We have a hire firm that rents welding cells to fabrication shops, and they want a six-axis arc-welding robot arm on its own pedestal, with torch and wire feed fitted. About 1,500 a year. Hirers bump it, drag it between sites and don't look after it. What gets hit or worn has to be quick to change, and when we swap a robot on its pedestal the old weld programs should still fit. A bump on the torch should stop the robot, not bend it. A unit may stand unplugged for a year and must still know where its joints are.

It has to carry 6 kg at the tool flange and up to 10 kg of welding gear on the arm besides. Reach is at least 1.3 m from the turning axis to the wrist centre. It turns at least 150° each way at the foot, and the torch 180° each way about its own axis. We need 200°/s on the three big axes and 380°/s at the wrist, and it should come back to the same point within 0.1 mm. Welding is 350 A at 60% duty, air-cooled, with 0.9 to 1.2 mm wire. The torch lead mustn't catch on jigs.

Cell floors have four M20 anchors on a 520 mm square. The robot's foot stands 600 mm above the floor and takes four M16 on a 300 mm square, because it also has to go on tables they already own. Their separate control cabinet gives three-phase 200 V and 3.4 kW for the motors. Keep the bare arm under 170 kg and everything together under 320 kg, for their van and crane. It's a mid-priced machine: cost matters, but a breakdown at a hirer's shop costs us more.

# The design

## What the brief loads

I take the 6 kg tool with its centre 80 mm below the flange and 80 mm off its axis, and 100 N of gear at the elbow. The welding current's heating value is 350 × √0.6 = 271 A.

Reach comes from 160 mm of forward offset, a 580 mm lower arm, and a forearm of 680 mm carried 185 mm above the elbow: 160 + 580 + √(680² + 185²) = 1,445 mm.

## Where the torch lead and feeder go

| Choice | Taken | Loses |
|---|---|---|
| Torch lead | Along J4 and through a hollow flange | Strapped outside: a 25 mm lead bent to six diameters makes a loop 300 mm wide, which catches jigs |
| Feeder | Behind the elbow, with about 0.77 m of torch cable | On the pedestal: thin wire would be pushed the length of both arms, well over 1.3 m. The elbow place costs J2 about 35 N m |
| J5 motor | In the forearm's root, with a belt over 300 mm | On the J5 axis: the 96 mm motor would stand out beside the wrist |
| Swivel | Grey iron | Aluminium saves about 25 kg, which the mass limit doesn't need, and is less stiff |

The inside route has a price. J4 and J6 together twist the cable 155 + 205 = 360° each way. I specify its six 10 mm² ropes for 380°, and let the gas tube turn in an O-ring at each end.

## Six drives within 3.4 kW

Rated torque is motor torque × ratio × 0.6 to 0.8 for losses. Needs rest on estimated link weights.

| Axis | Motor, reduction | Rated / peak, N m | Needs, N m |
|---|---|---|---|
| J1 | 1 kW, gears and hollow cycloidal, 113:1 | 290 / 870 | acceleration only |
| J2 | 1.5 kW, cycloidal, 120:1 | 560 / 1,400 | about 490 at full reach |
| J3 | 600 W, cycloidal, 125:1 | 190 / 570 | about 110 for tool, forearm and wrist |
| J4 | 150 W, belt and hollow strain wave, 83:1 | 24 / 72 | about 17 |
| J5 | 100 W, belt and strain wave, 67:1 | 15 / 34 | about 13 |
| J6 | 50 W, strain wave and spur gears, 56:1 | 6.2 / 8.3 | 60 N × 0.08 m = 4.8 |

J2 is the tight one, so it gets almost half the power. Its reducer is rated at 600 N m. Sixteen M6 screws on a 171 mm circle join it to the arm. At peak each must hold 1,400 / 0.0855 / 16 = 1.0 kN by friction, and a 13 kN clamp at 0.12 gives 1.6 kN.

The reducers' own bearings carry J1 to J5. J6 runs in a preloaded 60 × 76 × 8 mm crossed roller, which leaves a 40 mm bore for the cable.

## Keeping play out of the torch

A plain spur pair at J6 would rattle at the wire tip. Its pinion is therefore split, and three 48 N springs turn the halves against both flanks: 3 × 48 × 0.0126 × 74/40 = 3.36 N m at the flange, of which I count on 3.3. Beyond that the springs yield and some play returns.

## A lopsided arm that mustn't twist

The lower arm's middle lies about 98 mm to the right of the forearm's line, so when the arm leans out, the load twists it as well as bending it. Between its cable clips it is a closed box of about 113 × 69 mm with walls about 10 mm thick. The forearm's side beam is a cored box too.

## Parts that take the knocks

- Four polyurethane buffers stop J2 and J3. The drive alone presses the worst one with 1,400 / 0.142 = 9.9 kN; a hit at full speed is harder, and its force on buffer and casting has to be worked out, then tested.
- J1 meets a sleeved 20 mm pin just past 170°. The pin is left soft, so that an overrun bends it, and its M10 thread lets it be pulled and renewed.
- A bought sensor gives way at about 30 N on the torch and opens the stop circuit.
- A round and a diamond pin, 350 mm apart, locate the foot. Their play of 0.02 to 0.035 mm becomes ±0.08 to ±0.14 mm at full reach.

## Materials and processes at 1,500 a year

| Pieces | Material | Process and what it asks |
|---|---|---|
| Pedestal | S235 | Cut, sawn and welded; the top is faced afterwards, so weld distortion is removed |
| Base, swivel | Grey iron | Sand cast with cores, milled; 1.5° draft |
| Lower arm, shoulder, forearm, wrist housing | A356 | Sand cast, milled; cores make the closed boxes |
| Flat covers | DC01, 2 mm | Laser cut, painted |
| Brackets, motor and connector plates | S235 | Laser cut, bent where needed |
| Forearm, J4 and wrist covers | PC-ABS V0 | Moulded, 2.5 mm walls |
| Buffers, stop sleeve | TPU | Moulded |
| Gaskets; half grommets | NBR; CR | Die cut; moulded |
| Gears, hollow flange | 16MnCr5 | Turned, hobbed, case hardened, ground |
| Driven pulleys, bearing seat and cap, torch mount and bracket | 6061-T6 | Turned or milled |
| Guard tubes | C45 at J1, acetal at J4 and J5 | Turned |
| Ring nut; stop block; gear springs | C45; C45; spring steel | Turned; sawn and milled; coiled |
| Battery board | FR4 | Etched, soldered |
| Nozzle and tip; diffuser, neck and power fitting | Copper; brass | Turned; the neck is bent |
| Insulating plates | Phenolic laminate | Sawn, drilled |

Motors with brakes and encoders, reducers, bearings, seals, belts, feeder, sensor and torch cable are bought.

## Wires, gas and welding current

Two base sockets of different sizes can't be swapped. The harness rises through J1 as loose wires, then loops past J2 and J3 in a sleeve. Plug pairs behind J4 and before J5 let forearm and wrist come off with their own wires, once the torch cable is out.

The welding lead has 2 × 35 mm², so 271 / 70 = 3.9 A/mm². It is clipped along the arm's right side. Laminate plates, bushes and a drive gear keep the live feeder frame and torch from the rest.

Three lithium cells in the base feed the encoders when the robot is unplugged. If each holds 2.4 Ah, 7.2 Ah / 0.4 mA gives about two years.

## Building and mending it

1. Weld, face and paint the pedestal, then press in the pins.
2. Bolt the J1 reducer into the swivel, lower it on the base, and add the J1 motor.
3. Fit the J2 drive, lower arm, shoulder, forearm and wrist, each on a pilot and a dowel.
4. Pin the split pinion in line, mesh the flange, pull the pin and close the gear case.
5. Draw in the harnesses, close the covers, and fit feeder and torch.
6. Crane the robot onto its pins on four hoist rings.

A 4 mm pin or a 3 mm key sets each axis to zero after a motor change. Changing the arm harness parts encoders from their cells, so the axes it feeds must then be set again too.

## Check against the brief

| Target | Verdict |
|---|---|
| 6 kg tool, 10 kg of gear | Met on estimated weights, J2 holding 490 of 560 N m and J5 13 of 15; feeder and fittings use about 6 kg of the 10 |
| Reach 1.3 m | Met, 1,445 mm |
| Foot ±150°, torch ±180° | Foot met, ±170°; the torch's ±205° waits for the cable supplier's word on 380° |
| 200 and 380°/s | Met without load, at least 230 and 430; J4 and J6 motors must run to 6,000 rpm. Lifting at full reach, J2 needs 490 × 3.49 = 1.7 kW at 200°/s, so the short-time torque of its 1.5 kW motor at 4,000 rpm has to be checked |
| Return within 0.1 mm | To be tested; at the full 6 kg the play in J6 counts against it |
| Programs fit after a swap | Total error to be worked out, then tested; the play of each axis's zero pin or key and the scatter of link lengths add to the foot's ±0.14 mm |
| 350 A at 60%, air-cooled | To be tested for heat |
| Wire 0.9 to 1.2 mm | Met at 1.2, with a tip bore of 1.3; thinner wire needs a tip with a smaller bore |
| Lead clear of jigs | To be tested; the torch lead lies open for a short way before the wrist, and the supply loops stand out beside the lower arm; whichever catches needs a guard |
| Bump stops the robot | To be tested |
| Hit and worn parts quick to change | Not met for the arm harness; the rest to be tested: a buffer has one screw and the torch cable two union nuts and the sensor's leads, but the arm harness runs from base to elbow |
| A year unplugged | To be tested; two years on paper |
| 170 kg, 320 kg | Met by estimate, 145 and 145 + 9 + 124 = 278 kg |
| Dragged between sites | Not shown; the pedestal still needs skids or fork pockets, and a pose that keeps it from tipping has to be worked out |
| Floor, foot and supply | Met: 520 and 300 mm squares, 600 mm height, 200 V. The motors' ratings add up to the full 3.4 kW; the buyer must say whether the cabinet also bears losses and peaks |
| Mid price | Not costed; bought drives and castings have to be priced before release |

Four weak spots stay open. The torch cable is a wear part, and its supplier must confirm the 380° before we release the robot. The harness loops flex on radii of about 25 mm where 50 is usual, so they must be made wider or of cable rated for 25 mm, and a flex test must set their service interval. The full 6 kg, 80 mm off a level J6 axis, exceeds the 3.3 N m that the springs hold. The feeder frame, power fitting, cable nuts, sensor body and torch holder are live during welding and stand bare.

## Bare live metal, weak gear springs and a long harness

The model that follows doesn't have these changes yet. All three hold up its release, the first because someone could get a shock.

- Insulating covers must enclose all five live parts. They have to bear heat and spatter and let the sensor give way, and those at the feeder use up some of the 4 kg left for gear.
- The J6 gear springs must press with 90 N each: 3 × 90 × 0.0126 × 74/40 = 6.3 N m, against 4.8 needed. This adds friction at J6.
- Plug pairs and gas hose couplings in the cable boxes of swivel and shoulder must let the harness between them be changed alone. Whether the boxes have to grow, and whether the plugs pass through the lower arm's tunnel, is still to be worked out.

design.py (build123d, millimetres) builds the pieces and their assembly, and ends with product, the parts list, where each made piece names the folder of its shop programs. Its other words: bodies: what moves as one, the first standing still; joins: how the copies of a body hold; joints: a tree, each at 0 in the pose drawn; couples: gears, screws, belts and cables; cables: drawn only; order: each copy with the way it comes from, and how far; show: about six seconds of the product at work; stands: false if it is held, hung or bolted down; mounted: what a wall, door or bench holds; carries: the load of its use; yearly: how many are made in a year; spec: the ratings, loads, sizes and flows of such a product; drives: what moves each axis; tools: tool points with their payload; harnesses: wires and cables with their ends, holds and runs, cut to length. Part 1 of 6:

FILE: design.py
"""Each link is drawn in a frame of its own: x forward, y to the robot's left, z up."""
import functools
import math
from typing import NamedTuple

from build123d import *


# ---------------------------------------------------------------- axes
PEDESTAL_H = 600
J2_X, J2_Z = 160, 430
ARM = 580  # J2 to J3
RISE = 185  # J3 to the line of J4
FORE = 680  # J3 to J5, along J4
FLANGE = 97  # J5 to the tool flange
# Angles from the lower arm upright, the forearm square to it and the flange hanging; raising is positive.
POSE = {"J1": 0, "J2": -8, "J3": -25, "J4": 0, "J5": 31, "J6": -80}
TRAVEL = {"J1": (-170, 170), "J2": (-155, 90), "J3": (-80, 155), "J4": (-155, 155), "J5": (-45, 225), "J6": (-205, 205)}

# ---------------------------------------------------------------- holes and screws
# Cap screws are of class 12.9. They, the set screws and the grease plugs go in with thread locker, which also seals them.
PITCH = {3: 0.5, 4: 0.7, 5: 0.8, 6: 1, 8: 1.25, 10: 1.5, 12: 1.75, 16: 2}
CLEARANCE = {3: 3.4, 4: 4.5, 5: 5.5, 6: 6.6, 8: 9, 10: 11, 16: 18}
CAP_HEAD = {3: (5.5, 2.5), 4: (7, 3), 5: (8.5, 4), 6: (10, 5), 8: (13, 6), 10: (16, 8), 16: (24, 14)}  # ISO 4762: head, key
COUNTERBORE = {3: 6.5, 4: 8, 5: 10, 6: 11, 8: 15, 10: 18, 16: 34}
LEAD_IN = 0.5
EDGE_BREAK = 0.3  # on cut edges that a hand meets
PLAY = 0.04  # comes off every pilot
BEARING_GRIP = 0.01  # journals k5; the outer rings slide into H7 seats
PIN_GRIP = 0.02  # of the pins that are pressed into H7 holes
SHIM = 0.5  # behind a bearing; picked from 0.3 to 0.7 to set its end play
WASHERS = {4: (4.3, 9, 0.8), 5: (5.3, 10, 1), 6: (6.4, 12, 1.6), 8: (8.4, 16, 1.6)}  # ISO 7089, 300 HV
DOWEL = (5, 12)  # a pilot centres each link on its reducer, so the dowel has a diamond head and only clocks it
DOWEL_GRIP = 0.012  # its shank is n6: more would crack grey iron
SMALL_DOWEL = (4, 12)  # ISO 2338: it clocks the wrist on its reducer, and the tool on its flange
ZERO_PIN, ZERO_KEY = 4, (3, 2)  # an axis stands at zero when a pin passes its two holes, or a key its two notches


class Holes(NamedTuple):
    """Like holes whose mouths look along "way", at that level. Points are (y, z), (x, z) or (x, y)."""
    way: str
    level: float
    points: list
    d: float
    depth: float
    kind: str = "plain"  # plain (through), flat (with a floor), fit (H7, with a lead-in) or tap
    pitch: float = 0


class Notch(NamedTuple):
    """A slot for the zero key, in a face that looks along "way"."""
    way: str
    level: float
    start: tuple
    end: tuple


class Screws(NamedTuple):
    """Like cap screws on one body: the heads look along "way", the thread starts at "level", under "grip" of clamped work."""
    body: str
    way: str
    level: float
    points: list
    size: int
    length: int
    grip: float
    washer: bool = False

    @property
    def seat(self):
        return self.level + self.grip * (1 if self.way[0] == "+" else -1)

    def tapped(self, depth=None):
        pitch = PITCH[self.size]
        return Holes(self.way, self.level, self.points, self.size, depth or math.ceil(self.length - self.grip + 2 * pitch), "tap", pitch)

    def clear(self):
        return Holes(self.way, self.seat, self.points, CLEARANCE[self.size], self.grip)

    def clear_from_behind(self):
        return Holes({"+": "-", "-": "+"}[self.way[0]] + self.way[1], self.level, self.points, CLEARANCE[self.size], self.grip)

    def sunk(self, level):
        d = WASHERS[self.size][1] + 1 if self.washer else COUNTERBORE[self.size]
        return Holes(self.way, level, self.points, d, abs(level - self.seat), "flat")


def polar(radius, angle, centre=(0, 0)):
    return (centre[0] + radius * math.cos(math.radians(angle)), centre[1] + radius * math.sin(math.radians(angle)))


def ring(count, pcd, start=0, centre=(0, 0)):
    return [polar(pcd / 2, start + 360 * k / count, centre) for k in range(count)]


def oblong(u0, u1, v0, v1, r):
    """The corner circles (u, v, radius) of a rounded rectangle."""
    return [(u0 + r, v0 + r, r), (u1 - r, v0 + r, r), (u1 - r, v1 - r, r), (u0 + r, v1 - r, r)]


def dowel_hole(way, level, point):
    return Holes(way, level, [point], DOWEL[0], DOWEL[1] / 2, "fit")


# ---------------------------------------------------------------- bought drives
class Motor(NamedTuple):
    name: str
    side: float
    flange: float
    stator: float
    brake: float
    encoder: float
    pilot: float
    pcd: float
    screw: int
    shaft: float
    reach: float
    key: float
    grams: int


J1_MOTOR = Motor("AC servomotor 200 V 1 kW 3.2 N m", 100, 10, 88, 32, 26, 95, 115, 8, 19, 34, 6, 5000)
J2_MOTOR = Motor("AC servomotor 200 V 1.5 kW 7.2 N m, 12.5 A, to 5000 rpm", 130, 12, 102, 32, 28, 110, 145, 8, 22, 36, 6, 8700)
J3_MOTOR = Motor("AC servomotor 200 V 600 W 1.9 N m", 86, 8, 78, 30, 24, 80, 100, 6, 16, 36, 5, 3400)
J4_MOTOR = Motor("AC servomotor 200 V 150 W 0.48 N m, shaft 8 x 20", 40, 5, 62, 26, 18, 30, 46, 4, 8, 20, 3, 850)  # the shaft ends inside its pulley, clear of the reducer
J5_MOTOR = Motor("AC servomotor 200 V 100 W 0.32 N m", 40, 5, 52, 26, 18, 30, 46, 4, 8, 22, 3, 700)
J6_MOTOR = Motor("AC servomotor 200 V 50 W 0.16 N m", 40, 5, 36, 26, 18, 30, 46, 4, 8, 16, 3, 550)
MOTOR_PILOT_H = 2.5


class Cycloidal(NamedTuple):
    """Sizes run from the carrier's face."""
    name: str
    carrier: float
    body: float
    flange: float
    flange_from: float
    flange_to: float
    length: float
    bore: float
    crank_r: float
    pins: int
    carrier_screws: tuple  # count, circle, size
    case_screws: tuple
    ratio: float
    grams: int

    @property
    def spur_ratio(self):
        return (self.ratio - 1) / self.pins

    @property
    def sun(self):
        return 2 * self.crank_r / (1 + self.spur_ratio)

    @property
    def cranks(self):
        return ring(3, 2 * self.crank_r, 100)

    def carrier_dowel(self, centre=(0, 0)):
        return polar(self.carrier_screws[1] / 2, 60, centre)

    def case_dowel(self, centre=(0, 0)):
        return polar(self.case_screws[1] / 2, 11.25, centre)


J1_REDUCER = Cycloidal("hollow cycloidal reducer RV-50C 32.54:1", 150, 182, 222, 24, 42, 58, 70, 54.5, 52, (9, 116, 10), (8, 204, 8), 32.54, 11500)
J2_REDUCER = Cycloidal("cycloidal reducer RV-60N 121:1, 600 N m rated, 1500 for start and stop", 140, 160, 183, 38, 54, 62, 38, 40, 40, (9, 90, 10), (16, 171, 6), 121, 8900)
J3_REDUCER = Cycloidal("cycloidal reducer RV-25N 126:1", 94, 113, 133, 38, 54, 62, 31, 27, 40, (9, 62, 8), (16, 123, 5), 126, 3800)


class StrainWave(NamedTuple):
    """Sizes run back from the output face."""
    name: str
    output: tuple  # diameter, thickness
    case: list  # (diameter, from, to)
    bearing: tuple  # bore, outside, to
    spline: float
    shaft: tuple  # outside, bore, to
    output_screws: tuple  # count, circle, size, first angle
    case_screws: tuple
    dowel: tuple  # diameter, angle on the circle of the output screws
    ratio: float
    grams: int
    spigot: tuple = ()  # diameter, height; without one, the output's rim is the pilot

    @property
    def dowel_at(self):
        return polar(self.output_screws[1] / 2, self.dowel[1])


J4_REDUCER = StrainWave("hollow strain wave reducer size 32, 50:1, with crossed roller bearing and non-contact input seals", (110, 11), [(142, 12, 24), (120, 24, 44)], (90, 112, 24), 83, (50, 41, 60), (8, 76, 6, 22.5), (12, 132, 5), (DOWEL[0], 0), 50, 2700)
J5_REDUCER = StrainWave("hollow strain wave reducer size 17, 50:1, with crossed roller bearing", (62, 6), [(66, 7, 14), (80, 14, 22), (60, 22, 26)], (48, 60, 14), 44, (25, 19, 40), (8, 54, 3, -45), (8, 74, 3), (SMALL_DOWEL[0], -67.5), 50, 660, (30, 3))
GEARHEAD_D, GEARHEAD_L, GEARHEAD_FLANGE, GEARHEAD_SHAFT, GEARHEAD_RATIO = 36, 22, 7, 10, 30

# ---------------------------------------------------------------- castings and covers
DRAFT = 1.5
SHEET = 2  # flat covers
STRIP = 4  # bent brackets
SHELL = 2.5  # moulded covers
SHELL_FILLET, SHUT_OFF = SHELL / 2, 3  # their inside corners, and the lean of edges where the mould's halves shut on each other
GASKET, GASKET_FREE = 1.2, 1.5

# ---------------------------------------------------------------- pedestal
TOP_PLATE, FLOOR_PLATE, PLATE_T = 410, 600, 20  # the top plate is faced and drilled after welding
ANCHOR_PITCH, ANCHOR_D = 520, 22
COLUMN_D, COLUMN_WALL = 270, 6
COLUMN_H = PEDESTAL_H - 2 * PLATE_T
GUSSET_TOP, GUSSET_FOOT, GUSSET_T = 52, 145, 12
GUSSET = [(0, 0), (GUSSET_FOOT, 0), (GUSSET_TOP, COLUMN_H), (0, COLUMN_H)]
TOP_PLATE_R, FLOOR_PLATE_R, PLATE_CHAMFER = 5, 10, 0.5

# ---------------------------------------------------------------- base
BOLT_PITCH, FOOT_R, FOOT_H = 300, 31, 24
DRUM_R, DRUM_H, DRUM_WALL = 153, 143, 10  # the gap under the swivel takes the scatter of both castings
BASE_FLOOR = (36, 53)
J1_SEAT = 50
BOX_END, BOX_HALF, BOX_H, BOX_WALL = -290, 84, 120, 7
BOX_PAD, BOX_EDGE, BATTERY_PAD_INSET = BOX_H + 2, 6, -1
BATTERY_X = -236
BATTERY_COVER, BATTERY_WINDOW = oblong(-46, 46, -66, 66, 8), oblong(-38, 38, -50, 50, 4)  # the cast window clears the board's corners
CONNECTOR_Z, CONNECTOR_T = BOX_H / 2, 4
CONNECTOR_PLATE, CONNECTOR_WINDOW = oblong(-76, 76, -58, 58, 6), oblong(-60, 60, -46, 46, 8)
POWER_SOCKET, SIGNAL_SOCKET = SOCKETS = (-27, (35, 86), (32, 103)), (27, (35, 65), (32, 83))  # y, cut-out, holes: heavy-duty housings of sizes 16B and 10B
# Gas and grease pass the box's left wall, away from the plugs
PORT_Y, PORT_Z, PORT_BOSS, PORT_STUB, PORT_H = BOX_HALF + 3, 28, 28, 14, 20
GAS_PORT, GREASE_PORT = PORTS = [Holes("+Y", PORT_Y, [(x, PORT_Z)], d, PORT_STUB, "tap", 1) for x, d in ((-262, 10), (-217, 12))]
PORT_SEATS = Holes("+Y", PORT_Y + 2, [port.points[0] for port in PORTS], 18, 2, "flat")
J1_DRAIN = Holes("-Z", 0, [(0, 31)], 8, 4, "tap", 1)  # in the guard tube's flange, under the reducer; a hose leads to the outlet
J1_STOP_R, STOP_PIN, STOP_PIN_SEAT = 170, (20, 60), 38  # an unhardened pin ISO 8733: it takes an overrun at speed by bending, and is then pulled and renewed
PULLING_THREAD = Holes("+Z", STOP_PIN[1], [(0, 0)], 10, 18, "tap", PITCH[10])
STOP_SLEEVE_D, STOP_BOSS_R = 32, 24
DATUM_R, DATUM_PAD, DATUM_ANGLES = DRUM_R + 6, (40, 18), (0, 90, 270)  # milled pads: width, height
BASE_PIN, BASE_PINS, BASE_PIN_ANGLE = (10, 24), 350, 45  # a round and a diamond pin, so far apart, bring an exchanged robot back to its taught place
BASE_PIN_HOLES = Holes("-Z", 0, ring(2, BASE_PINS, BASE_PIN_ANGLE), BASE_PIN[0], BASE_PIN[1] / 2 + 2, "fit")
LOCATING_BAR = (130, 22, 12)  # on the pedestal, against the right datum pad
LOCATING_BAR_Y = -DATUM_R - LOCATING_BAR[1] / 2
BUFFER_D, BUFFER_H, BUFFER_FLOOR = 30, 30, 8
BOARD, BOARD_HOLES, BOARD_GAP = (70, 94), [(x, y) for x in (-30, 30) for y in (-42, 42)], 8
CELL_X, CELL_ROWS, CELL_PEGS = -24, (25, 6, -13), [(2.75, 6), (49.25, -6)]  # holders Keystone 2460

FOOT_SCREWS = Screws("base", "+Z", 0, ring(4, BOLT_PITCH * math.sqrt(2), 45), 16, 40, FOOT_H - 2)
LOCATING_SCREWS = Screws("base", "+Z", 0, [(x, LOCATING_BAR_Y) for x in (-45, 45)], 6, 16, 5.5)
J1_CARRIER_SCREWS = Screws("base", "-Z", J1_SEAT, ring(*J1_REDUCER.carrier_screws[:2]), 10, 25, 11)
CONNECTOR_SCREWS = Screws("base", "-X", BOX_END, [(y, CONNECTOR_Z + z) for y in (-68, 68) for z in (-46, 0, 46)], 5, 12, CONNECTOR_T + GASKET)
SOCKET_SCREWS = Screws("base", "-X", BOX_END - GASKET - CONNECTOR_T, [(y + a * w / 2, CONNECTOR_Z + b * h / 2) for y, _, (w, h) in SOCKETS for a in (-1, 1) for b in (-1, 1)], 4, 8, 4)
BATTERY_SCREWS = Screws("base", "+Z", BOX_PAD, [(BATTERY_X + x, y) for x in (-34, 34) for y in (-58, 58)], 4, 10, SHEET + GASKET)
BOARD_SCREWS = Screws("base", "-Z", BOX_PAD + GASKET + SHEET - BOARD_GAP, [(BATTERY_X + x, y) for x, y in BOARD_HOLES], 3, 8, 1.6)
BASE_POST, BASE_SPOT = (-210, -13), 16  # the tie post and the earth screw stand under the battery cover
EARTH_WASHER = (5.3, 10, 0.6)  # DIN 6798, under the lug
EARTH_SCREW = Screws("base", "+Z", BASE_SPOT, [(-214, -37)], 5, 10, EARTH_WASHER[2] + 1)
J1_TUBE = (50, 44, 90, 4, 112)  # outside, bore, flange, its thickness, length
J1_TUBE_RECESS = J1_TUBE[3] + 0.1  # the carrier seats on the casting, and its O-ring holds the tube down
DRAINS = Holes("+Z", BASE_FLOOR[1], ring(4, 236, 45), 6.5, BASE_FLOOR[1] - BASE_FLOOR[0])
J1_ZERO = [polar(144, -50)]  # between lifting boss and cable box, where the pin goes in from above
J1_CARRIER_DOWEL = dowel_hole("+Z", J1_SEAT, J1_REDUCER.carrier_dowel())
BASE_HOLES = [
    FOOT_SCREWS.sunk(FOOT_H), FOOT_SCREWS.clear_from_behind(), BASE_PIN_HOLES, PORT_SEATS, *PORTS,
    Holes("+Z", BASE_FLOOR[1], [(0, 0)], J1_REDUCER.carrier, BASE_FLOOR[1] - J1_SEAT, "fit"),
    Holes("+Z", J1_SEAT, [(0, 0)], J1_TUBE[2], J1_TUBE_RECESS, "fit"),
    J1_CARRIER_SCREWS.sunk(BASE_FLOOR[0]), J1_CARRIER_SCREWS.clear(),
    J1_CARRIER_DOWEL, Holes("+Z", DRUM_H, J1_ZERO, ZERO_PIN, 8, "fit"), Holes("-Z", BASE_FLOOR[0], J1_DRAIN.points, 18, J1_SEAT - J1_TUBE_RECESS - BASE_FLOOR[0] + 1, "flat"),
    Holes("+Z", BASE_SPOT + 2, [BASE_POST, *EARTH_SCREW.points], 18, 2, "flat"), Holes("+Z", BASE_SPOT, [BASE_POST], 4, 8, "tap", PITCH[4]), EARTH_SCREW.tapped(),
    CONNECTOR_SCREWS.tapped(19), BATTERY_SCREWS.tapped(12), Holes("+Z", BOX_PAD, [(-J1_STOP_R, 0)], STOP_PIN[0], STOP_PIN_SEAT, "fit"),
]

# ---------------------------------------------------------------- swivel
RIM_R, RIM_Z = 181, (151, 178)
UNDER_RIM = RIM_Z[0] - 6  # where the cuts in its underside start
HUB_R, HUB_Z = 115, J1_SEAT + J1_REDUCER.flange_to
J1_MOTOR_Z, DECK_Z, SWIVEL_WALL = 154, 304, 9
J1_MODULE, J1_TEETH, J1_GEAR_Z, J1_GEAR_W = 1.5, (25, 87), 120, 14
J1_MOTOR_AT = (-J1_MODULE * sum(J1_TEETH) / 2, 0)
J1_BEARING, J1_SEAL, J1_GEAR_ROOM = (60, 78, 10), (50, 62, 5), 176
J1_BEARING_Z = J1_GEAR_Z + J1_GEAR_W + 2
J1_SEAL_Z, J1_SEAL_STOP = J1_BEARING_Z + J1_BEARING[2] + SHIM, 56  # the seal is pressed against a shoulder of this bore
# Rows: along the link; across it from, to; y from, to; edge radii right, left.
DECK_ROWS = [(168, -170, 120, -140, 162, 122, 130), (200, -165, 100, -128, 153, 105, 112), (262, -158, 76, -98, 146, 62, 84), (284, -156, 68, -68, 138, 38, 68), (302, -153, 64, -62, 122, 31, 50)]
NECK_ROWS = [(168, 10, 171, -58, 112, 14, 76), (205, 10, 165, -57, 102, 14, 72), (280, 48, 164, -57, 84, 14, 54), (322, 61, 182, -57, 52, 14, 36), (360, 68, 214, -57, 15, 12, 12), (415, 74, 244, -56, 12, 10, 10)]
DECK = [(-120, -31, 30), (30, -37, 24), (7, 71, 47), (-103, 71, 47)]
# Cover and window leave the deck's right front corner free: there the rear buffer of J2 lands on solid iron
DECK_COVER = [DECK[0], (-10, -53, 8), (14, -42, -16), (46, -18, 8), *DECK[2:]]
DECK_WINDOW = [(-119, -34, 20), (-19, -44, 10), (14, -42, -23), (28, -11, 8), (12, 76, 24), (-115, 76, 24)]
DECK_LUG, DECK_LUG_T = oblong(-8, 70, -100, -20, 22), 22
RING_R, RING_Y = 93, (-60, 13)
ARM_FACE, CARRIER_FACE, MOTOR_FACE = -62, -8, 16  # y, alike at J2 and J3
POCKET_FLOOR, POCKET_GAP, MOTOR_PAD_ROOT = CARRIER_FACE - 3, 5, -5
J2_RING_END = CARRIER_FACE - J2_REDUCER.flange_from + 2  # the reducer's flange shows as a band between ring and arm
J2_AT = (J2_X, J2_Z)
J2_SEAL, J3_SEAL, SEAL_DEPTH = (35, 47, 7), (28, 38, 7), 14
CABLE_BOX = [(-58, 208, 20), (45, 208, 20), (62, 222, 20), (62, 239, 20), (21, 274, 20), (-58, 274, 20)]
BOX_RIM, BOX_DEPTH, CABLE_BOX_Y = 13, 40, -155
CABLE_BOX_ROOT, CABLE_BOX_INSET = -36, -3.5
CABLE_BOX_FLOOR = CABLE_BOX_Y + BOX_DEPTH
CABLE_WINDOW = oblong(-62, -8, 204, 274, 14)
# Four M12 threads for hoist rings, closed by plugs: outline of the boss, its root and face, its edge radius, the thread's place.
LIFTING_BOSSES = [(oblong(20, 136, 195, 245, 24), -30, -98, 4, (111, 220)), (oblong(40, 126, 249, 301, 25), 10, 126, 4, (100, 275)),
                  ([(-112, 212, 25)], -40, -128, 3, (-112, 212)), ([(-112, 212, 25)], 40, 150, 3, (-112, 212))]
BLANKING_PLUG = (12, 10, 23, 2)  # thread, its length, head, its thickness
LIFTING_SEATS = [Holes("+Y" if face > 0 else "-Y", face, [point], 38, BLANKING_PLUG[3], "flat") for _, _, face, _, point in LIFTING_BOSSES]  # for collars to 36 (DIN 580: 30)
LIFTING_THREADS = [Holes(h.way, h.level - math.copysign(h.depth, h.level), h.points, BLANKING_PLUG[0], 21, "tap", PITCH[12]) for h in LIFTING_SEATS]
STOP_BLOCK, STOP_BLOCK_X = (22, 24, 22), J1_STOP_R - 2  # meets the stop pin just past 170 degrees
STOP_PAD, STOP_PAD_Z, STOP_SLOT = oblong(J1_STOP_R - 18, J1_STOP_R + 6, -34, 34, 3), RIM_Z[0] - 4, 10  # the block stands in a slot, whose walls take the blow
STOP_POCKET = (STOP_BLOCK_X - STOP_BLOCK[0] / 2 - 5, RIM_R + 8, -(STOP_BLOCK[1] + PLAY) / 2, (STOP_BLOCK[1] + PLAY) / 2)
PIN_GAP = [(*polar(r, 65), STOP_SLEEVE_D / 2 + 1.5) for r in (J1_STOP_R, RIM_R + 12)]  # with J1 at 115 degrees the stop pin is pulled through this gap in the rim
GLAND_AT, GLAND_Y, GLAND_BORE = (-20, 250), 153, 8.5
HARNESS_BRACKET, HARNESS_BRACKET_AT = (40, 110, 24), (-6, 28)  # foot, height, width
LEAD_ARM, LEAD_ARM_AT = (40, 30, 48, 26), (-58, 199)  # foot, web, tip, width
BEND_R = 4

J1_CASE_SCREWS = Screws("swivel", "-Z", HUB_Z, ring(*J1_REDUCER.case_screws[:2], 22.5), 8, 35, J1_REDUCER.flange_to - J1_REDUCER.flange_from)
J1_MOTOR_SCREWS = Screws("swivel", "+Z", J1_MOTOR_Z, ring(4, J1_MOTOR.pcd, 45, J1_MOTOR_AT), 8, 20, J1_MOTOR.flange)
CENTRE_GEAR_SCREWS = Screws("J1 centre gear", "+Z", J1_GEAR_Z, ring(6, 88), 4, 16, 9)
J2_CARRIER_SCREWS = Screws("swivel", "+Y", CARRIER_FACE, ring(*J2_REDUCER.carrier_screws[:2], 0, J2_AT), 10, 20, 8)
J2_MOTOR_SCREWS = Screws("swivel", "+Y", MOTOR_FACE, ring(4, J2_MOTOR.pcd, 45, J2_AT), 8, 25, J2_MOTOR.flange)
DECK_SCREWS = Screws("swivel", "+Z", DECK_Z, [(-144, -10), (45, -10), (45, 60), (0, 109), (-100, 109)], 5, 10, SHEET)
CABLE_BOX_SCREWS = Screws("swivel", "-Y", CABLE_BOX_Y, [(40, 195), (75, 222), (8, 287), (-67, 283), (-71, 250)], 5, 10, SHEET)
LEAD_ARM_SCREWS = Screws("swivel", "-Y", CABLE_BOX_Y, [(LEAD_ARM_AT[0] + x, 195) for x in (18, 32)], 5, 16, SHEET + STRIP)
STOP_SCREW = Screws("swivel", "-Z", STOP_PAD_Z + STOP_SLOT, [(STOP_BLOCK_X, 0)], 8, 25, 13)
HARNESS_BRACKET_SCREWS = Screws("swivel", "+Z", J1_MOTOR_Z, [(HARNESS_BRACKET_AT[0], HARNESS_BRACKET_AT[1] + y) for y in (18, 32)], 5, 12, STRIP)
J1_GREASE = [Holes("+Z", J1_MOTOR_Z, [point], 8, 21, "tap", PITCH[8]) for point in ((20, 50), (-20, -44))]  # the inlet, and a vent
J1_CASE_DOWEL, J2_CARRIER_DOWEL = dowel_hole("-Z", HUB_Z, J1_REDUCER.case_dowel()), dowel_hole("-Y", CARRIER_FACE, J2_REDUCER.carrier_dowel(J2_AT))
J2_ZERO, J3_ZERO = (101, 135), (79, 258)  # radius, angle


class Clip(NamedTuple):
    """A P-clip on a face that looks to the right: where the line lies, which way it runs."""
    body: str
    level: float
    at: tuple
    heading: float
    hand: int
    d: float
    under: float = 0  # the sheet between it and the thread

    @property
    def screw(self):
        point = polar(self.d / 2 + CLIP_EAR, self.heading + 90 * self.hand, self.at)
        return Screws(self.body, "-Y", self.level + self.under, [point], 5, 12 if self.under else 10, 2 * CLIP_T + self.under)

    def grommet_seat(self, ahead):
        """The milled slot across the line, so far ahead of the clip."""
        width, thick, _ = HALF_GROMMET
        return [(*p, thick / 2) for p in ring(2, width - thick, self.heading + 90, polar(ahead, self.heading, self.at))]


SLEEVE_D, LEAD_D, CLIP_T, CLIP_W, CLIP_EAR = 34, 22, 1, 15, 8
# Two rubber halves close each box round its sleeve, and the cover squeezes them
HALF_GROMMET, GROMMET_SQUEEZE = (54, 10, BOX_DEPTH - CLIP_T - SLEEVE_D / 2), 0.3  # width, thickness, height as fitted
SWIVEL_GROMMET, SHOULDER_GROMMET = 25, -18  # ahead of the clip
SWIVEL_CLIP = Clip("swivel", CABLE_BOX_FLOOR, (36, 246), 50, -1, SLEEVE_D)
SWIVEL_LEAD_CLIP = Clip("swivel", CABLE_BOX_Y - SHEET - STRIP - LEAD_ARM[1], (-97, 207), 66, -1, LEAD_D, STRIP)


def cycloidal_seat(reducer, motor, seal, at, carrier_screws, motor_screws):
    """What is machined for the reducer's carrier and the motor of J2 or J3."""
    recess = MOTOR_FACE - MOTOR_PILOT_H - 0.5
    return [
        Holes("-Y", POCKET_FLOOR, [at], reducer.carrier, CARRIER_FACE - POCKET_FLOOR, "fit"),
        Holes("+Y", MOTOR_FACE, [at], motor.pilot, MOTOR_FACE - recess, "fit"),
        Holes("+Y", recess, [at], seal[1], recess - MOTOR_FACE + SEAL_DEPTH, "fit"),
        Holes("+Y", MOTOR_FACE - SEAL_DEPTH, [at], seal[0] + 4, MOTOR_FACE - SEAL_DEPTH - CARRIER_FACE),
        carrier_screws.sunk(recess), carrier_screws.clear(), motor_screws.tapped(),
    ]


def grease_inlet(radius, seal, at):
    """A nipple's thread, and the way between two carrier screws to the reducer's motor side. The outlets are in the lower arm."""
    thread = Holes("-X", at[0] - radius, [(CARRIER_FACE + 5.5, at[1])], 8, 8, "tap", PITCH[8])
    return [thread, Holes(thread.way, thread.level, thread.points, thread.d - thread.pitch, radius - seal[0] / 2)]


J2_GREASE = grease_inlet(RING_R, J2_SEAL, J2_AT)
J1_MOTOR_SEAT, J1_PINION_ROOM = Holes("+Z", J1_MOTOR_Z, [J1_MOTOR_AT], J1_MOTOR.pilot, 3, "flat"), Holes("+Z", J1_MOTOR_Z, [J1_MOTOR_AT], 46, 45, "flat")
SWIVEL_HOLES = [
    Holes("-Z", HUB_Z, [(0, 0)], J1_REDUCER.body, 19, "fit"),
    Holes("-Z", HUB_Z + 19, [(0, 0)], J1_GEAR_ROOM, J1_BEARING_Z - HUB_Z - 19, "flat"),
    Holes("-Z", J1_BEARING_Z, [(0, 0)], J1_BEARING[1], J1_BEARING[2] + SHIM, "fit"),
    Holes("-Z", J1_SEAL_Z, [(0, 0)], J1_SEAL[1], J1_SEAL[2], "fit"), Holes("-Z", J1_SEAL_Z + J1_SEAL[2], [(0, 0)], J1_SEAL_STOP, 6),
    J1_CASE_SCREWS.tapped(), STOP_SCREW.tapped(), *J1_GREASE, J1_CASE_DOWEL, J2_CARRIER_DOWEL, *LIFTING_SEATS, *LIFTING_THREADS,
    Holes("-Z", UNDER_RIM, J1_ZERO, 10, 5, "flat"), Holes("-Z", UNDER_RIM + 5, J1_ZERO, ZERO_PIN, 35, "fit"), Holes("-Y", RING_Y[0], [polar(*J2_ZERO, J2_AT)], ZERO_PIN, 8, "fit"),
    J1_MOTOR_SCREWS.tapped(12), HARNESS_BRACKET_SCREWS.tapped(), DECK_SCREWS.tapped(),
    Holes("-Y", RING_Y[0], [J2_AT], J2_REDUCER.flange + POCKET_GAP, J2_RING_END - RING_Y[0], "flat"),
    Holes("-Y", J2_RING_END, [J2_AT], J2_REDUCER.body + POCKET_GAP, POCKET_FLOOR - J2_RING_END, "flat"),
    *cycloidal_seat(J2_REDUCER, J2_MOTOR, J2_SEAL, J2_AT, J2_CARRIER_SCREWS, J2_MOTOR_SCREWS),
    CABLE_BOX_SCREWS.tapped(), LEAD_ARM_SCREWS.tapped(), SWIVEL_CLIP.screw.tapped(),
    Holes("+Y", GLAND_Y, [GLAND_AT], 16, 24, "tap", 1.5),
]

# ---------------------------------------------------------------- lower arm
ARM_ROWS = [(-12, -68, 68, -84, -64, 6, 5), (30, -88, 64, -95, -64, 9, 6), (70, -104, 38, -116, -64, 11, 7), (118, -114, 8, -133, -64, 11, 7), (175, -116, -3, -133, -64, 11, 7),
            (395, -118, -5, -133, -64, 11, 7), (445, -118, -3, -133, -64, 11, 7), (490, -110, 13, -117, -64, 11, 7), (535, -90, 42, -94, -64, 9, 6), (588, -58, 58, -82, -64, 5, 5)]
ARM_PARTING = -73
ARM_DISCS, DISC_FACE = [(0, RING_R, 2.5), (ARM, 75, 4)], -86  # z, radius, edge radius
ARM_COVER, ARM_COVER_Y = oblong(-110, -10, 122, 446, 8), -135
ARM_SEAT_ROOT, ARM_SEAT_INSET = -120, -0.5  # of the cover's seat
CHANNEL, CHANNEL_FLOOR = [(-10, 14, 48), (66, 160, -90), (64, 410, -90), (-12, 566, 46), (-60, 445, 34), (-60, 122, 34)], -98
ARM_TUNNEL, ARM_TUNNEL_Y, ARM_ROOF = oblong(-106, -14, 186, 404, 8), (-121, -73), -130  # between the clips the arm is a closed box, against twist
ARM_PADS = Holes("+Y", ARM_FACE, [(-60, 215), (-60, 375)], 8, ARM_FACE - ARM_TUNNEL_Y[1] + 3, "tap", PITCH[8])  # on the inner face, for the user's equipment
ARM_PAD, ARM_PAD_DRAFT = oblong(-20, 20, -20, 20, 8), 3
BUFFER_Y, LUG_Y = -62, (-79, 8)
J2_STOP, J3_STOPS = -161, (-85, 156.5)  # where the buffers meet their lugs; backward, J2 meets the deck just past +90
ARM_BUFFERS = [Screws("lower arm", "+X", 10, [(BUFFER_Y, 142)], 6, 16, BUFFER_FLOOR), Screws("lower arm", "+X", 22, [(BUFFER_Y, 462)], 6, 16, BUFFER_FLOOR),
               Screws("lower arm", "-X", -95, [(-46, 142)], 6, 16, BUFFER_FLOOR), Screws("lower arm", "-X", -117, [(-105, 492)], 6, 16, BUFFER_FLOOR)]
J2_CASE_SCREWS = Screws("lower arm", "-Y", ARM_FACE, ring(*J2_REDUCER.case_screws[:2]), 6, 35, 22, True)
J3_CASE_SCREWS = Screws("lower arm", "-Y", ARM_FACE, ring(*J3_REDUCER.case_screws[:2], 0, (0, ARM)), 5, 30, 18, True)
ARM_COVER_SCREWS = Screws("lower arm", "-Y", ARM_COVER_Y, [(-18, 150), (-18, 284), (-18, 424), (-102, 130), (-102, 284), (-102, 438)], 5, 10, SHEET)
ARM_CLIPS = [Clip("lower arm", CHANNEL_FLOOR, (-54, 134), 100, 1, SLEEVE_D), Clip("lower arm", CHANNEL_FLOOR, (-67, 432), 76, -1, SLEEVE_D)]
ARM_LEAD_CLIPS = [Clip("lower arm", ARM_COVER_Y - SHEET, (-84, z), 90, 1, LEAD_D, SHEET) for z in (156, 410)]
ARM_EARTH_SCREW = EARTH_SCREW._replace(body="lower arm", way="-Y", level=CHANNEL_FLOOR + 1.5, points=[(-40, 158)])
ARM_EARTH_SPOT = Holes("-Y", CHANNEL_FLOOR, ARM_EARTH_SCREW.points, 18, ARM_EARTH_SCREW.level - CHANNEL_FLOOR, "flat")
CASE_RECESS = 10
END_SCREW_RELIEFS = Holes("+Y", ARM_FACE - CASE_RECESS, [(0, 0), (0, ARM)], 18, 2, "flat")  # in the cast floors, for the heads that spin with the input gears
ARM_GREASE = [Holes("-Y", DISC_FACE, [(24, z - 30), (-24, z - 30)] if z == 0 else [(22, z + 22), (-22, z + 22)], 8, 16, "tap", PITCH[8]) for z in (0, ARM)]
ARM_DOWELS = [dowel_hole("+Y", ARM_FACE, J2_REDUCER.case_dowel()), dowel_hole("+Y", ARM_FACE, J3_REDUCER.case_dowel((0, ARM)))]
ARM_HOLES = [
    Holes("+Y", ARM_FACE, [(0, 0)], J2_REDUCER.body, CASE_RECESS, "fit"), Holes("+Y", ARM_FACE, [(0, ARM)], J3_REDUCER.body, CASE_RECESS, "fit"),
    J2_CASE_SCREWS.sunk(-130), J2_CASE_SCREWS.clear_from_behind(), J3_CASE_SCREWS.sunk(-116), J3_CASE_SCREWS.clear_from_behind(),
    ARM_COVER_SCREWS.tapped(), *(clip.screw.tapped() for clip in ARM_CLIPS + ARM_LEAD_CLIPS), *ARM_GREASE, *(screw.tapped() for screw in ARM_BUFFERS),
    ARM_EARTH_SPOT, ARM_EARTH_SCREW.tapped(), ARM_PADS, *ARM_DOWELS, END_SCREW_RELIEFS,
    Holes("+Y", ARM_FACE, [polar(*J2_ZERO)], 11, ARM_FACE - ARM_ROWS[0][4], "flat"), Holes("+Y", ARM_ROWS[0][4], [polar(*J2_ZERO), polar(*J3_ZERO, (0, ARM))], ZERO_PIN, 35, "fit"),
]

# ---------------------------------------------------------------- shoulder
ELBOW_R, SHOULDER_WALL = 78, 13
SHOULDER_BACK, SHOULDER_FRONT, SHOULDER_Y = 108, 208, (-84, 92)
SHOULDER_BOX = oblong(60, SHOULDER_FRONT, 84, 288, 28)
SHOULDER_NECK = [(0, -70, 70, -57, 11, 10, 9), (64, -60, 60, -57, 13, 12, 10), (102, -47, 36, -57, 44, 14, 22), (155, -56, 6, -57, 74, 14, 24), (200, -58, -6, -57, 78, 14, 22)]
SIDE_BOX = [(130, 88, 20), (150, 84, 20), (185, 112, 20), (185, 248, 20), (130, 248, 20)]
SIDE_BOX_Y = -130
SIDE_BOX_FLOOR = SIDE_BOX_Y + BOX_DEPTH
SIDE_WINDOW = oblong(124, 172, 176, 250, 12)
SHOULDER_ROOM, SHOULDER_ROOM_FRONT = oblong(-74, 82, 98, 280, 22), 192  # y, z
SHOULDER_MOUTH = oblong(-62, 72, 140, 277, 30)
SADDLE, SADDLE_Z, SADDLE_Y = oblong(-34, 90, 30, 125, 12), 112, (-42, 12)
COLLAR_R, COLLAR_X, J4_FACE = 79, 226, 232
J4_SEAT = J4_FACE - J4_REDUCER.case[0][2]
BELT_PITCH, BELT_W, BELT_BACK, BELT_LINE, PULLEY_W = 5, 9, 1.7, 0.57, 12  # HTD 5M
J4_TEETH, J4_CENTRES, J4_BELT_X = (24, 40), 63.7, 180  # a belt of 290
J4_HEADING = 90
J4_MOTOR_AT = polar(J4_CENTRES, J4_HEADING, (0, RISE))
MOTOR_PLATE, MOTOR_PLATE_SLOTS, MOTOR_PLATE_T = [(-35, 0, 8), (0, 0, 28), (35, 0, 8), (0, 0, 28)], 70, 5
J4_PLATE_X, PLATE_SEAT = 171, (21, 2)  # the bosses under the motor plates are spot-faced: diameter, depth
J4_COVER, J4_COVER_H = [(-69, 148, 20), (49, 160, 32), (41, 244, 40), (-49, 244, 40)], 54  # -y, z
J4_STEP = (58, 22)  # to the right of this the cover is so low, and clears the lower arm at the upper stop
J4_COVER_BORE, J4_NOTCH, SENSOR_SOCKET_AT = 50, (198, 10, 22), (-46, 228)  # the notch: z, radius, height
GROMMET = (42, 58, 2)  # bore, outside, lip
J4_TUBE = (39, 35, 62, 3, 76)  # outside, bore, flange, its thickness, length

J3_CARRIER_SCREWS = Screws("shoulder", "+Y", CARRIER_FACE, ring(*J3_REDUCER.carrier_screws[:2]), 8, 25, 11, True)
J3_MOTOR_SCREWS = Screws("shoulder", "+Y", MOTOR_FACE, ring(4, J3_MOTOR.pcd, 45), 6, 20, J3_MOTOR.flange)
J4_CASE_SCREWS = Screws("shoulder", "+X", J4_SEAT, ring(*J4_REDUCER.case_screws[:2], 0, (0, RISE)), 5, 20, 12)
J4_PLATE_SCREWS = Screws("shoulder", "-X", J4_PLATE_X, ring(2, MOTOR_PLATE_SLOTS, J4_HEADING + 90, J4_MOTOR_AT), 4, 12, MOTOR_PLATE_T)
J4_MOTOR_SCREWS = Screws("shoulder", "-X", J4_PLATE_X - MOTOR_PLATE_T, ring(4, J4_MOTOR.pcd, J4_HEADING + 45, J4_MOTOR_AT), 4, 10, J4_MOTOR.flange)
J4_COVER_SCREWS = Screws("shoulder", "-X", SHOULDER_BACK, [(y, z) for y in (-73, 81) for z in (158, 238)], 4, 10, 3)
SIDE_BOX_SCREWS = Screws("shoulder", "-Y", SIDE_BOX_Y, [(168, 85), (198, 132), (193, 258), (122, 258)], 5, 10, SHEET)
SHOULDER_PLUG = Screws("shoulder", "+X", SHOULDER_FRONT, [(0, 95)], 10, 12, 0)
SADDLE_SCREWS = Screws("shoulder", "+Z", SADDLE_Z, [(x, y) for x in (-12, 30) for y in (-30, 0)], 6, 16, STRIP, True)
SHOULDER_CLIP = Clip("shoulder", SIDE_BOX_FLOOR, (149, 102), 35, 1, SLEEVE_D)
SHOULDER_LEAD_CLIPS = [Clip("shoulder", SIDE_BOX_Y - SHEET, (130, 122), 50, 1, LEAD_D, SHEET), Clip("shoulder", SIDE_BOX_Y - SHEET, (134.5, 200), 90, 1, LEAD_D, SHEET)]
SHOULDER_POSTS = [(-50, 180), (54, 180)]
LEAD_POST_SEAT = Holes("-X", SHOULDER_BACK, [(-122, 172)], 10, 3, "flat")  # in the side box's drafted wall
LEAD_POST = Holes("-X", SHOULDER_BACK + LEAD_POST_SEAT.depth, LEAD_POST_SEAT.points, 4, 7, "tap", PITCH[4])
J3_GREASE, J3_CARRIER_DOWEL = grease_inlet(ELBOW_R, J3_SEAL, (0, 0)), dowel_hole("-Y", CARRIER_FACE, J3_REDUCER.carrier_dowel())
J4_PLATE_SEATS = Holes("-X", J4_PLATE_X - PLATE_SEAT[1], J4_PLATE_SCREWS.points, *PLATE_SEAT, "flat")
COLLAR_NOTCH = Notch("+X", COLLAR_X, (0, RISE + COLLAR_R - 12), (0, RISE + COLLAR_R + 3))
SHOULDER_HOLES = [
    J3_CARRIER_DOWEL, Holes("-Y", RING_Y[0], [polar(*J3_ZERO)], ZERO_PIN, 8, "fit"),
    Holes("-Y", RING_Y[0], [(0, 0)], J3_REDUCER.flange + POCKET_GAP, POCKET_FLOOR - RING_Y[0], "flat"),
    *cycloidal_seat(J3_REDUCER, J3_MOTOR, J3_SEAL, (0, 0), J3_CARRIER_SCREWS, J3_MOTOR_SCREWS),
    Holes("+X", COLLAR_X, [(0, RISE)], J4_REDUCER.case[0][0] + 3, COLLAR_X - J4_SEAT, "flat"),
    Holes("+X", J4_SEAT, [(0, RISE)], J4_REDUCER.case[1][0], J4_SEAT - SHOULDER_ROOM_FRONT + 5, "fit"),
    J4_CASE_SCREWS.tapped(), SHOULDER_PLUG.tapped(),
    J4_PLATE_SCREWS.tapped(), J4_COVER_SCREWS.tapped(), Holes("-X", J4_PLATE_X, SHOULDER_POSTS, 4, 8, "tap", PITCH[4]),
    SIDE_BOX_SCREWS.tapped(), *(clip.screw.tapped() for clip in [SHOULDER_CLIP, *SHOULDER_LEAD_CLIPS]), SADDLE_SCREWS.tapped(), LEAD_POST,
]

# ---------------------------------------------------------------- wire feeder
BRACKET_T, BRACKET_X, BRACKET_Y, BRACKET_DROP, BRACKET_SLOT = STRIP, (-232, 50), (-42, 54), (92, 30), 20
FEEDER_X, INSULATOR = -118, (176, 84, 6)
FEEDER_Z = SADDLE_Z + BRACKET_T + INSULATOR[2]
FEEDER_HALF, WIRE_Z = 95, RISE - FEEDER_Z
ROLL_D, ROLL_X, HANDLE_X = 40, 38, 76
FITTING_AF, FITTING_L, FITTING_SPIGOT = 25, 60, (14, 20)
FITTING_X = FEEDER_X + FEEDER_HALF
VALVE_AT = (14, 62)  # y, z
FEEDER_SCREWS = Screws("shoulder", "-Z", FEEDER_Z, [(FEEDER_X + x, y) for x in (-55, 55) for y in (-14, 16)], 6, 16, INSULATOR[2], True)
INSULATOR_SCREWS = Screws("shoulder", "+Z", SADDLE_Z + BRACKET_T, [(FEEDER_X + x, y) for x in (-68, 68) for y in (-36, 36)], 4, 12, INSULATOR[2], True)
FITTING_SCREW = Screws("shoulder", "-Y", -16, [(FITTING_X - 10, RISE)], 6, 10, 1)
LUG_SCREW = Screws("shoulder", "-Y", -FITTING_AF / 2, [(FITTING_X + 32, RISE)], 8, 12, 3)
VALVE_SCREWS = Screws("shoulder", "-X", BRACKET_X[0] + BRACKET_T, [(VALVE_AT[0] + s * 9, VALVE_AT[1]) for s in (-1, 1)], 4, 10, BRACKET_T)

# ---------------------------------------------------------------- forearm
ROOT_R, ROOT_X = 73, (228, 246)
ROOT_ROWS = [(238, -67, 67, -67, 67, 63, 63), (262, -62, 80, -68, 60, 54, 52), (295, -53, 104, -74, 53, 42, 42), (335, -30, 112, -86, 50, 32, 34), (380, 10, 112, -90, 48, 24, 26), (424, 60, 112, -90, 42, 18, 20)]
HUMP, HUMP_Y = oblong(301, 452, 53, 139, 25), 56
BEAM_R, BEAM_Y, BEAM_PARTING, BEAM_FLOOR, BEAM_WALL = 53, (-108, -81), -87.5, -88, 6
BEAM = [(314, 62, 16), (380, -17, -60), (FORE, 0, BEAM_R), (424, 82, 60), (314, 128, 16)]
TUNNEL_D, TUNNEL_MOUTH, ROOT_BORE = 90, (352, 0, 46), 56
MOTOR_BAY, MOTOR_BAY_END = oblong(310, 443, 62, 130, 18), 44
WIRE_WINDOW, WIRE_WINDOW_AT = 32, (340, 10)  # from the tunnel into the bay; a split plug closes it round the harness
WIRE_PLUG, WIRE_PLUG_SEAT = (9, 40, 11), 58  # bore, hole, height
J5_TEETH, J5_CENTRES, J5_HEADING, J5_BELT_Y = (24, 32), 300, 162, -113  # a belt of 740
J5_MOTOR_AT = polar(J5_CENTRES, J5_HEADING, (FORE, 0))
J5_PLATE_Y, J5_FACE = -99, -79
J5_SEAT = J5_FACE - J5_REDUCER.case[1][1]
BEAM_COVER_H, J5_ZERO = 26, (45, 22.5)
J5_TUBE = (17, 14, J5_REDUCER.spigot[0], 2, 47)
J5_RECESS = J5_REDUCER.spigot[1] + J5_TUBE[3]

J4_OUTPUT_SCREWS = Screws("forearm", "+X", J4_FACE, ring(*J4_REDUCER.output_screws[:2], J4_REDUCER.output_screws[3]), 6, 25, ROOT_X[1] - J4_FACE)
J5_CASE_SCREWS = Screws("forearm", "-Y", J5_SEAT, ring(*J5_REDUCER.case_screws[:2], 0, (FORE, 0)), 3, 16, 8)
J5_PLATE_SCREWS = Screws("forearm", "-Y", J5_PLATE_Y, ring(2, MOTOR_PLATE_SLOTS, J5_HEADING + 90, J5_MOTOR_AT), 4, 12, MOTOR_PLATE_T)
J5_MOTOR_SCREWS = Screws("forearm", "+Y", J5_PLATE_Y, ring(4, J5_MOTOR.pcd, J5_HEADING + 45, J5_MOTOR_AT), 4, 10, J5_MOTOR.flange)
BEAM_COVER_SCREWS = Screws("forearm", "-Y", BEAM_Y[0], [(309, 133), (309, 57), (405, 48), (563, -6), (724, -16), (608, 71), (477, 117)], 5, 30, 21)
# From the hump to J5 the beam is a closed box, against twist. It swells inward where the wrist leaves room. Rows count from J5
ALONG_BEAM = Pos(FORE, 0, 0) * Rot(0, 180 - J5_HEADING, 0)
BEAM_DECK, BEAM_DECK_END = -104, 246
SWELL_ROWS = [(-286, -38, 44, -100, -83, 3, 4), (-245, -41, 49, -100, -56, 3, 27), (-190, -42, 48, -100, -55, 3, 28), (-135, -43, 46, -100, -63, 3, 20), (-95, -44, 45, -100, -82, 3, 5)]
HOLLOW_ROWS = [(-238, -35, 43, -99, -62, 5, 21), (-190, -36, 42, -99, -61, 5, 22), (-135, -37, 40, -99, -69, 5, 14), (-95, -38, 39, -99, -87, 5, 5), (-60, -38, 38, -99, -87, 5, 5)]
CORE_WINDOWS = [(*polar(r, J5_HEADING, (FORE, 0)), d / 2) for r, d in ((78, 18), (185, 28))]
BEAM_POST_R = (115, 225)
BEAM_POSTS = [polar(r, J5_HEADING, (FORE, 0)) for r in BEAM_POST_R]
BEAM_BOSSES = [(*p, 7) for p in BEAM_COVER_SCREWS.points] + [(*p, 5) for p in BEAM_POSTS]  # those of the posts are slim: the thin deck has to feed them
BAY_POST = Holes("-Y", MOTOR_BAY_END, [(332, 78)], 4, 7, "tap", PITCH[4])
PULLEY_POST = BAY_POST._replace(level=BEAM_FLOOR, points=[(362, 57.5)])  # holds the wires of J6 clear of the motor's pulley
ROOT_SCREWS = Screws("forearm", "-Y", 7 - ROOT_R, [(250, -6), (264, -6)], 4, 8, 0)  # they close two spare threads
J4_DOWEL, ROOT_NOTCH = dowel_hole("-X", J4_FACE, J4_REDUCER.dowel_at), Notch("-X", ROOT_X[0], (0, ROOT_R - 8), (0, ROOT_R + 3))
J5_PLATE_SEATS = Holes("-Y", BEAM_Y[0], J5_PLATE_SCREWS.points, PLATE_SEAT[0], J5_PLATE_Y - BEAM_Y[0], "flat")
BELT_RELIEFS = Holes("-Y", BEAM_Y[0], [polar(45, J5_HEADING + turn, (FORE, 0)) for turn in (-33, 33)], PLATE_SEAT[0], BEAM_DECK - BEAM_Y[0], "flat")

FOREARM_HOLES = [
    J4_DOWEL, ROOT_SCREWS.sunk(-ROOT_R), ROOT_SCREWS.tapped(),
    Holes("-X", ROOT_X[0], [(0, 0)], J4_REDUCER.output[0], J4_FACE - ROOT_X[0], "fit"),
    Holes("-X", J4_FACE, [(0, 0)], J4_TUBE[2], J4_TUBE[3], "fit"),
    Holes("-X", J4_FACE + J4_TUBE[3], [(0, 0)], ROOT_BORE, ROOT_X[1] - J4_FACE),
    J4_OUTPUT_SCREWS.clear_from_behind(),
    Holes("-Y", BEAM_Y[0], [(FORE, 0)], J5_REDUCER.case[1][0] + 2, J5_SEAT - BEAM_Y[0], "flat"),
    Holes("-Y", J5_SEAT, [(FORE, 0)], J5_REDUCER.case[0][0], BEAM_Y[1] - J5_SEAT + 1, "fit"),
    Holes("-Y", BEAM_Y[0], [polar(*J5_ZERO, (FORE, 0))], ZERO_PIN, BEAM_Y[1] - BEAM_Y[0] + 1, "fit"),
    J5_CASE_SCREWS.tapped(14), J5_PLATE_SCREWS.tapped(), BEAM_COVER_SCREWS.tapped(), Holes("-Y", BEAM_Y[0], BEAM_POSTS, 4, 8, "tap", PITCH[4]),
]

# ---------------------------------------------------------------- wrist
CASE_Z = (-70, -26)
GEAR_CASE = [(-48, -80, 11), (41, -80, 11), (21, 21, 28), (-28, 21, 28)]  # x, y
CHEEK, CHEEK_Y = [(-51, -19, 6.5), (42, -19, 6.5), (0, 0, BEAM_R - 1), (-16, 47, 20), (-46, 56, 11)], -59
BAY_X, BAY_Y, BAY_R, CHEEK_ROOT = -6, -72, 10, 3  # the cheek is milled back for the J6 motor only, and has a fillet at its root
WRIST_CHEEK = [(x, z - 12, r) for x, z, r in CHEEK[:2]] + CHEEK[2:]  # carried down into the gear case
WRIST_COVER_H, WRIST_COVER_SLOPE, WRIST_COVER_MOUTH = 49, 18, (-54.8, 49)
J6_MODULE, J6_TEETH, J6_GEAR_Z, J6_GEAR_W = 1, (40, 74), -62, 10
J6_HEADING = 238
J6_MOTOR_AT = polar(J6_MODULE * sum(J6_TEETH) / 2, J6_HEADING)
# The flange runs in a preloaded crossed roller. A ring nut clamps its inner ring, the cap its outer ring
J6_BEARING, J6_BEARING_Z, J6_SHOULDERS = (60, 76, 8), -83, (64, 71)
J6_JOURNAL = J6_BEARING[0] - 0.01  # g5: a tight fit would add to the preload
RING_NUT, RING_NUT_PITCH, RING_NUT_RELIEF = (69, 4.5), 1, (58.4, 2)
J6_SEAL, SEAL_LIP = (55, 63, 5), (56, 1)  # one at each end of the gear case, behind a lip (bore, thickness) that keeps spatter off
FLANGE_BORE, GEAR_ROOM, SEAL_ROOM = 40, 78, 68
CAP_D, CAP_Z, CAP_SPIGOT = 94, -94, 4
J6_SEAL_Z = (CAP_Z + SEAL_LIP[1] + J6_SEAL[2], CASE_Z[1] - SEAL_LIP[1] - J6_SEAL[2])  # their open sides

J5_OUTPUT_RING = ring(*J5_REDUCER.output_screws[:2], J5_REDUCER.output_screws[3])
J5_OUTPUT_SCREWS = [Screws("wrist", "+Y", J5_FACE, points, 3, y - J5_FACE + 5, y - J5_FACE) for points, y in ((J5_OUTPUT_RING[:4], CHEEK_Y), (J5_OUTPUT_RING[4:7], BAY_Y))]
GEARHEAD_SCREWS = Screws("wrist", "-Z", CASE_Z[1], ring(2, J6_MOTOR.pcd, 135, J6_MOTOR_AT), 4, 20, 14)
J6_MOTOR_SCREWS = Screws("wrist", "+Z", CASE_Z[1] + GEARHEAD_FLANGE, ring(2, J6_MOTOR.pcd, 45, J6_MOTOR_AT), 4, 10, J6_MOTOR.flange)
CAP_SCREWS = Screws("wrist", "-Z", CASE_Z[0], ring(6, 85, 30), 3, 30, 20.5)
LID_SCREWS = Screws("wrist", "-Z", CASE_Z[0], [(-52, -71), (40, -70)], 3, 8, SHEET)
WRIST_COVER_SCREWS = Screws("wrist", "+Y", CHEEK_Y, [(41, -14), (3, 51)], 4, 10, 3)
WRIST_POST = (17, -7)
J6_GREASE = [Holes(way, x, [(y, -56)], 8, depth, "tap", PITCH[8]) for way, x, y, depth in (("+X", 50, -5, 15), ("-X", -58, -12, 23))]  # inlet and outlet
J5_DOWEL = Holes("-Y", J5_FACE, [(J5_REDUCER.dowel_at[0], -J5_REDUCER.dowel_at[1])], SMALL_DOWEL[0], 7, "fit")
WRIST_HOLES = [
    Holes("-Z", CASE_Z[0], [(0, 0)], GEAR_ROOM, 21, "fit"),
    Holes("-Z", CASE_Z[0] + 21, [(0, 0)], SEAL_ROOM, J6_SEAL_Z[1] - CASE_Z[0] - 22, "flat"),
    Holes("-Z", J6_SEAL_Z[1] - 1, [(0, 0)], J6_SEAL[1], J6_SEAL[2] + 1, "fit"), Holes("-Z", J6_SEAL_Z[1] + J6_SEAL[2], [(0, 0)], *SEAL_LIP),
    Holes("-Z", CASE_Z[0], [J6_MOTOR_AT], 45, 21, "flat"),
    Holes("-Z", CASE_Z[0] + 21, [J6_MOTOR_AT], GEARHEAD_D, CASE_Z[1] - CASE_Z[0] - 20, "fit"),
    GEARHEAD_SCREWS.sunk(CASE_Z[0]), GEARHEAD_SCREWS.clear(), CAP_SCREWS.tapped(), LID_SCREWS.tapped(),
    Holes("-Y", J5_FACE, [(0, 0)], J5_REDUCER.spigot[0], J5_RECESS, "fit"), Holes("-Y", J5_FACE + J5_RECESS, [(0, 0)], 20, CHEEK_Y - J5_FACE - J5_RECESS),
    J5_DOWEL, Holes("-Y", J5_FACE, [polar(*J5_ZERO)], ZERO_PIN, 8, "fit"),
    *(screws.clear_from_behind() for screws in J5_OUTPUT_SCREWS),
    Holes("+Y", CHEEK_Y, [*WRIST_COVER_SCREWS.points, WRIST_POST], 4, 9, "tap", PITCH[4]),
]

# ---------------------------------------------------------------- torch
MOUNT_D, MOUNT_T, MOUNT_BORE = 76, 10, 36
LEG_X, LEG_W, LEG_END = (25, 37), 28, -120
SENSOR_SIDE, SENSOR_Z = 42, (-122, -62)
HOOD_D, HOOD_END, HOLDER_D, HOLDER_END = 58, -186, 36, -226
NECK_D, NECK_WALL, NECK_TOP, NECK_TURN = 18, 3, -200, -60
NECK_DROP, NECK_R, NECK_BEND, NECK_RUN = 48, 60, 45, 44
NOZZLE_D, NOZZLE_L = 24, 70
FINE = 1.5  # the pitch of the torch's threads
SPIGOT = (16, 16)  # thread and length, for the nut at each end of the torch cable
LINER, GAS_BORE = (4, 1.6), 8.5
HEAD_BLOCK_T, HEAD_BLOCK_FLOOR = 12, 4  # the heads of the sensor's screws are live, and sunk in an insulating block
FLANGE_SCREWS = Screws("flange", "-Z", 0, ring(6, 47.5, 30), 4, 12, 5)
LEG_SCREWS = Screws("flange", "+Z", -MOUNT_T, [(sum(LEG_X) / 2, y) for y in (-8, 8)], 5, 16, 4.5)
SENSOR_SCREWS = Screws("flange", "+X", SENSOR_SIDE / 2, [(y, z) for y in (-7, 7) for z in (-78, -108)], 5, 30, LEG_X[1] + HEAD_BLOCK_FLOOR + 1 - SENSOR_SIDE / 2)
NECK_SCREW = Screws("flange", "+Y", -0.5, [(13, HOLDER_END + 10)], 5, 16, 8)


# ================================================================ shapes that many pieces share
WAYS = {"+X": (1, 0, 0), "-X": (-1, 0, 0), "+Y": (0, 1, 0), "-Y": (0, -1, 0), "+Z": (0, 0, 1), "-Z": (0, 0, -1)}
ON_FLOOR = (Align.CENTER, Align.CENTER, Align.MIN)
SLOPE = math.tan(math.radians(DRAFT))


def spot(way, level, point=(0, 0)):
    """The point (u, v) of the plane that is square to "way" at that level."""
    u, v = point
    return {"X": (level, u, v), "Y": (u, level, v), "Z": (u, v, level)}[way[1]]


def facing(way, level, point=(0, 0)):
    """A place on that plane, with its z along "way"."""
    across = {"+X": (0, 1, 0), "-X": (0, -1, 0)}.get(way, (1, 0, 0))
    return Plane(spot(way, level, point), x_dir=across, z_dir=WAYS[way]).location


def outline(corners, inset=0):
    """The face inside a band laid anticlockwise round circles (u, v, radius); a negative radius is a hollow corner."""
    if len(corners) == 1:
        return Face(Wire.make_circle(corners[0][2] - inset, Plane((*corners[0][:2], 0))))
    sides = []
    for (u0, v0, r0), (u1, v1, r1) in zip(corners, corners[1:] + corners[:1]):
        out = math.degrees(math.atan2(v1 - v0, u1 - u0) - math.acos((r0 - r1) / math.hypot(u1 - u0, v1 - v0)))
        sides.append((Vector(polar(r0 - inset, out, (u0, v0))), Vector(polar(r1 - inset, out, (u1, v1)))))
    edges = []
    for (start, end), (following, _) in zip(sides, sides[1:] + sides[:1]):
        edges.append(Edge.make_line(start, end))
        if (following - end).length > 1e-6:
            edges.append(Edge.make_tangent_arc(end, end - start, following))
    return Face(Wire(edges))


def prism(corners, way, start, end, draft=DRAFT, edge=0, inset=0):
    """That outline from one level to another along an axis, narrowing by the draft, with the far edge rounded."""
    natural = {"X": "+X", "Y": "-Y", "Z": "+Z"}[way[-1]]
    height = (end - start) * (-1 if natural == "-Y" else 1)
    solid = Solid.extrude(outline(corners, inset), (0, 0, height))
    if draft:
        walls = [f for f in solid.faces() if abs(f.normal_at().Z) < 0.5]
        solid = solid.draft(walls, Plane.XY, math.copysign(1, height) * draft)
    if edge:
        solid = solid.fillet(edge, solid.faces().sort_by(Axis.Z)[-1 if height > 0 else 0].edges())
    return facing(natural, start) * solid


def slab(corners, span, edges, parting=0, inset=0):
    """A side outline between two y, drafted both ways from the parting, with rounded edges."""
    right, left = (prism(corners, "Y", parting, y, edge=edge, inset=inset) for y, edge in zip(span, edges))
    return right.fuse(left)
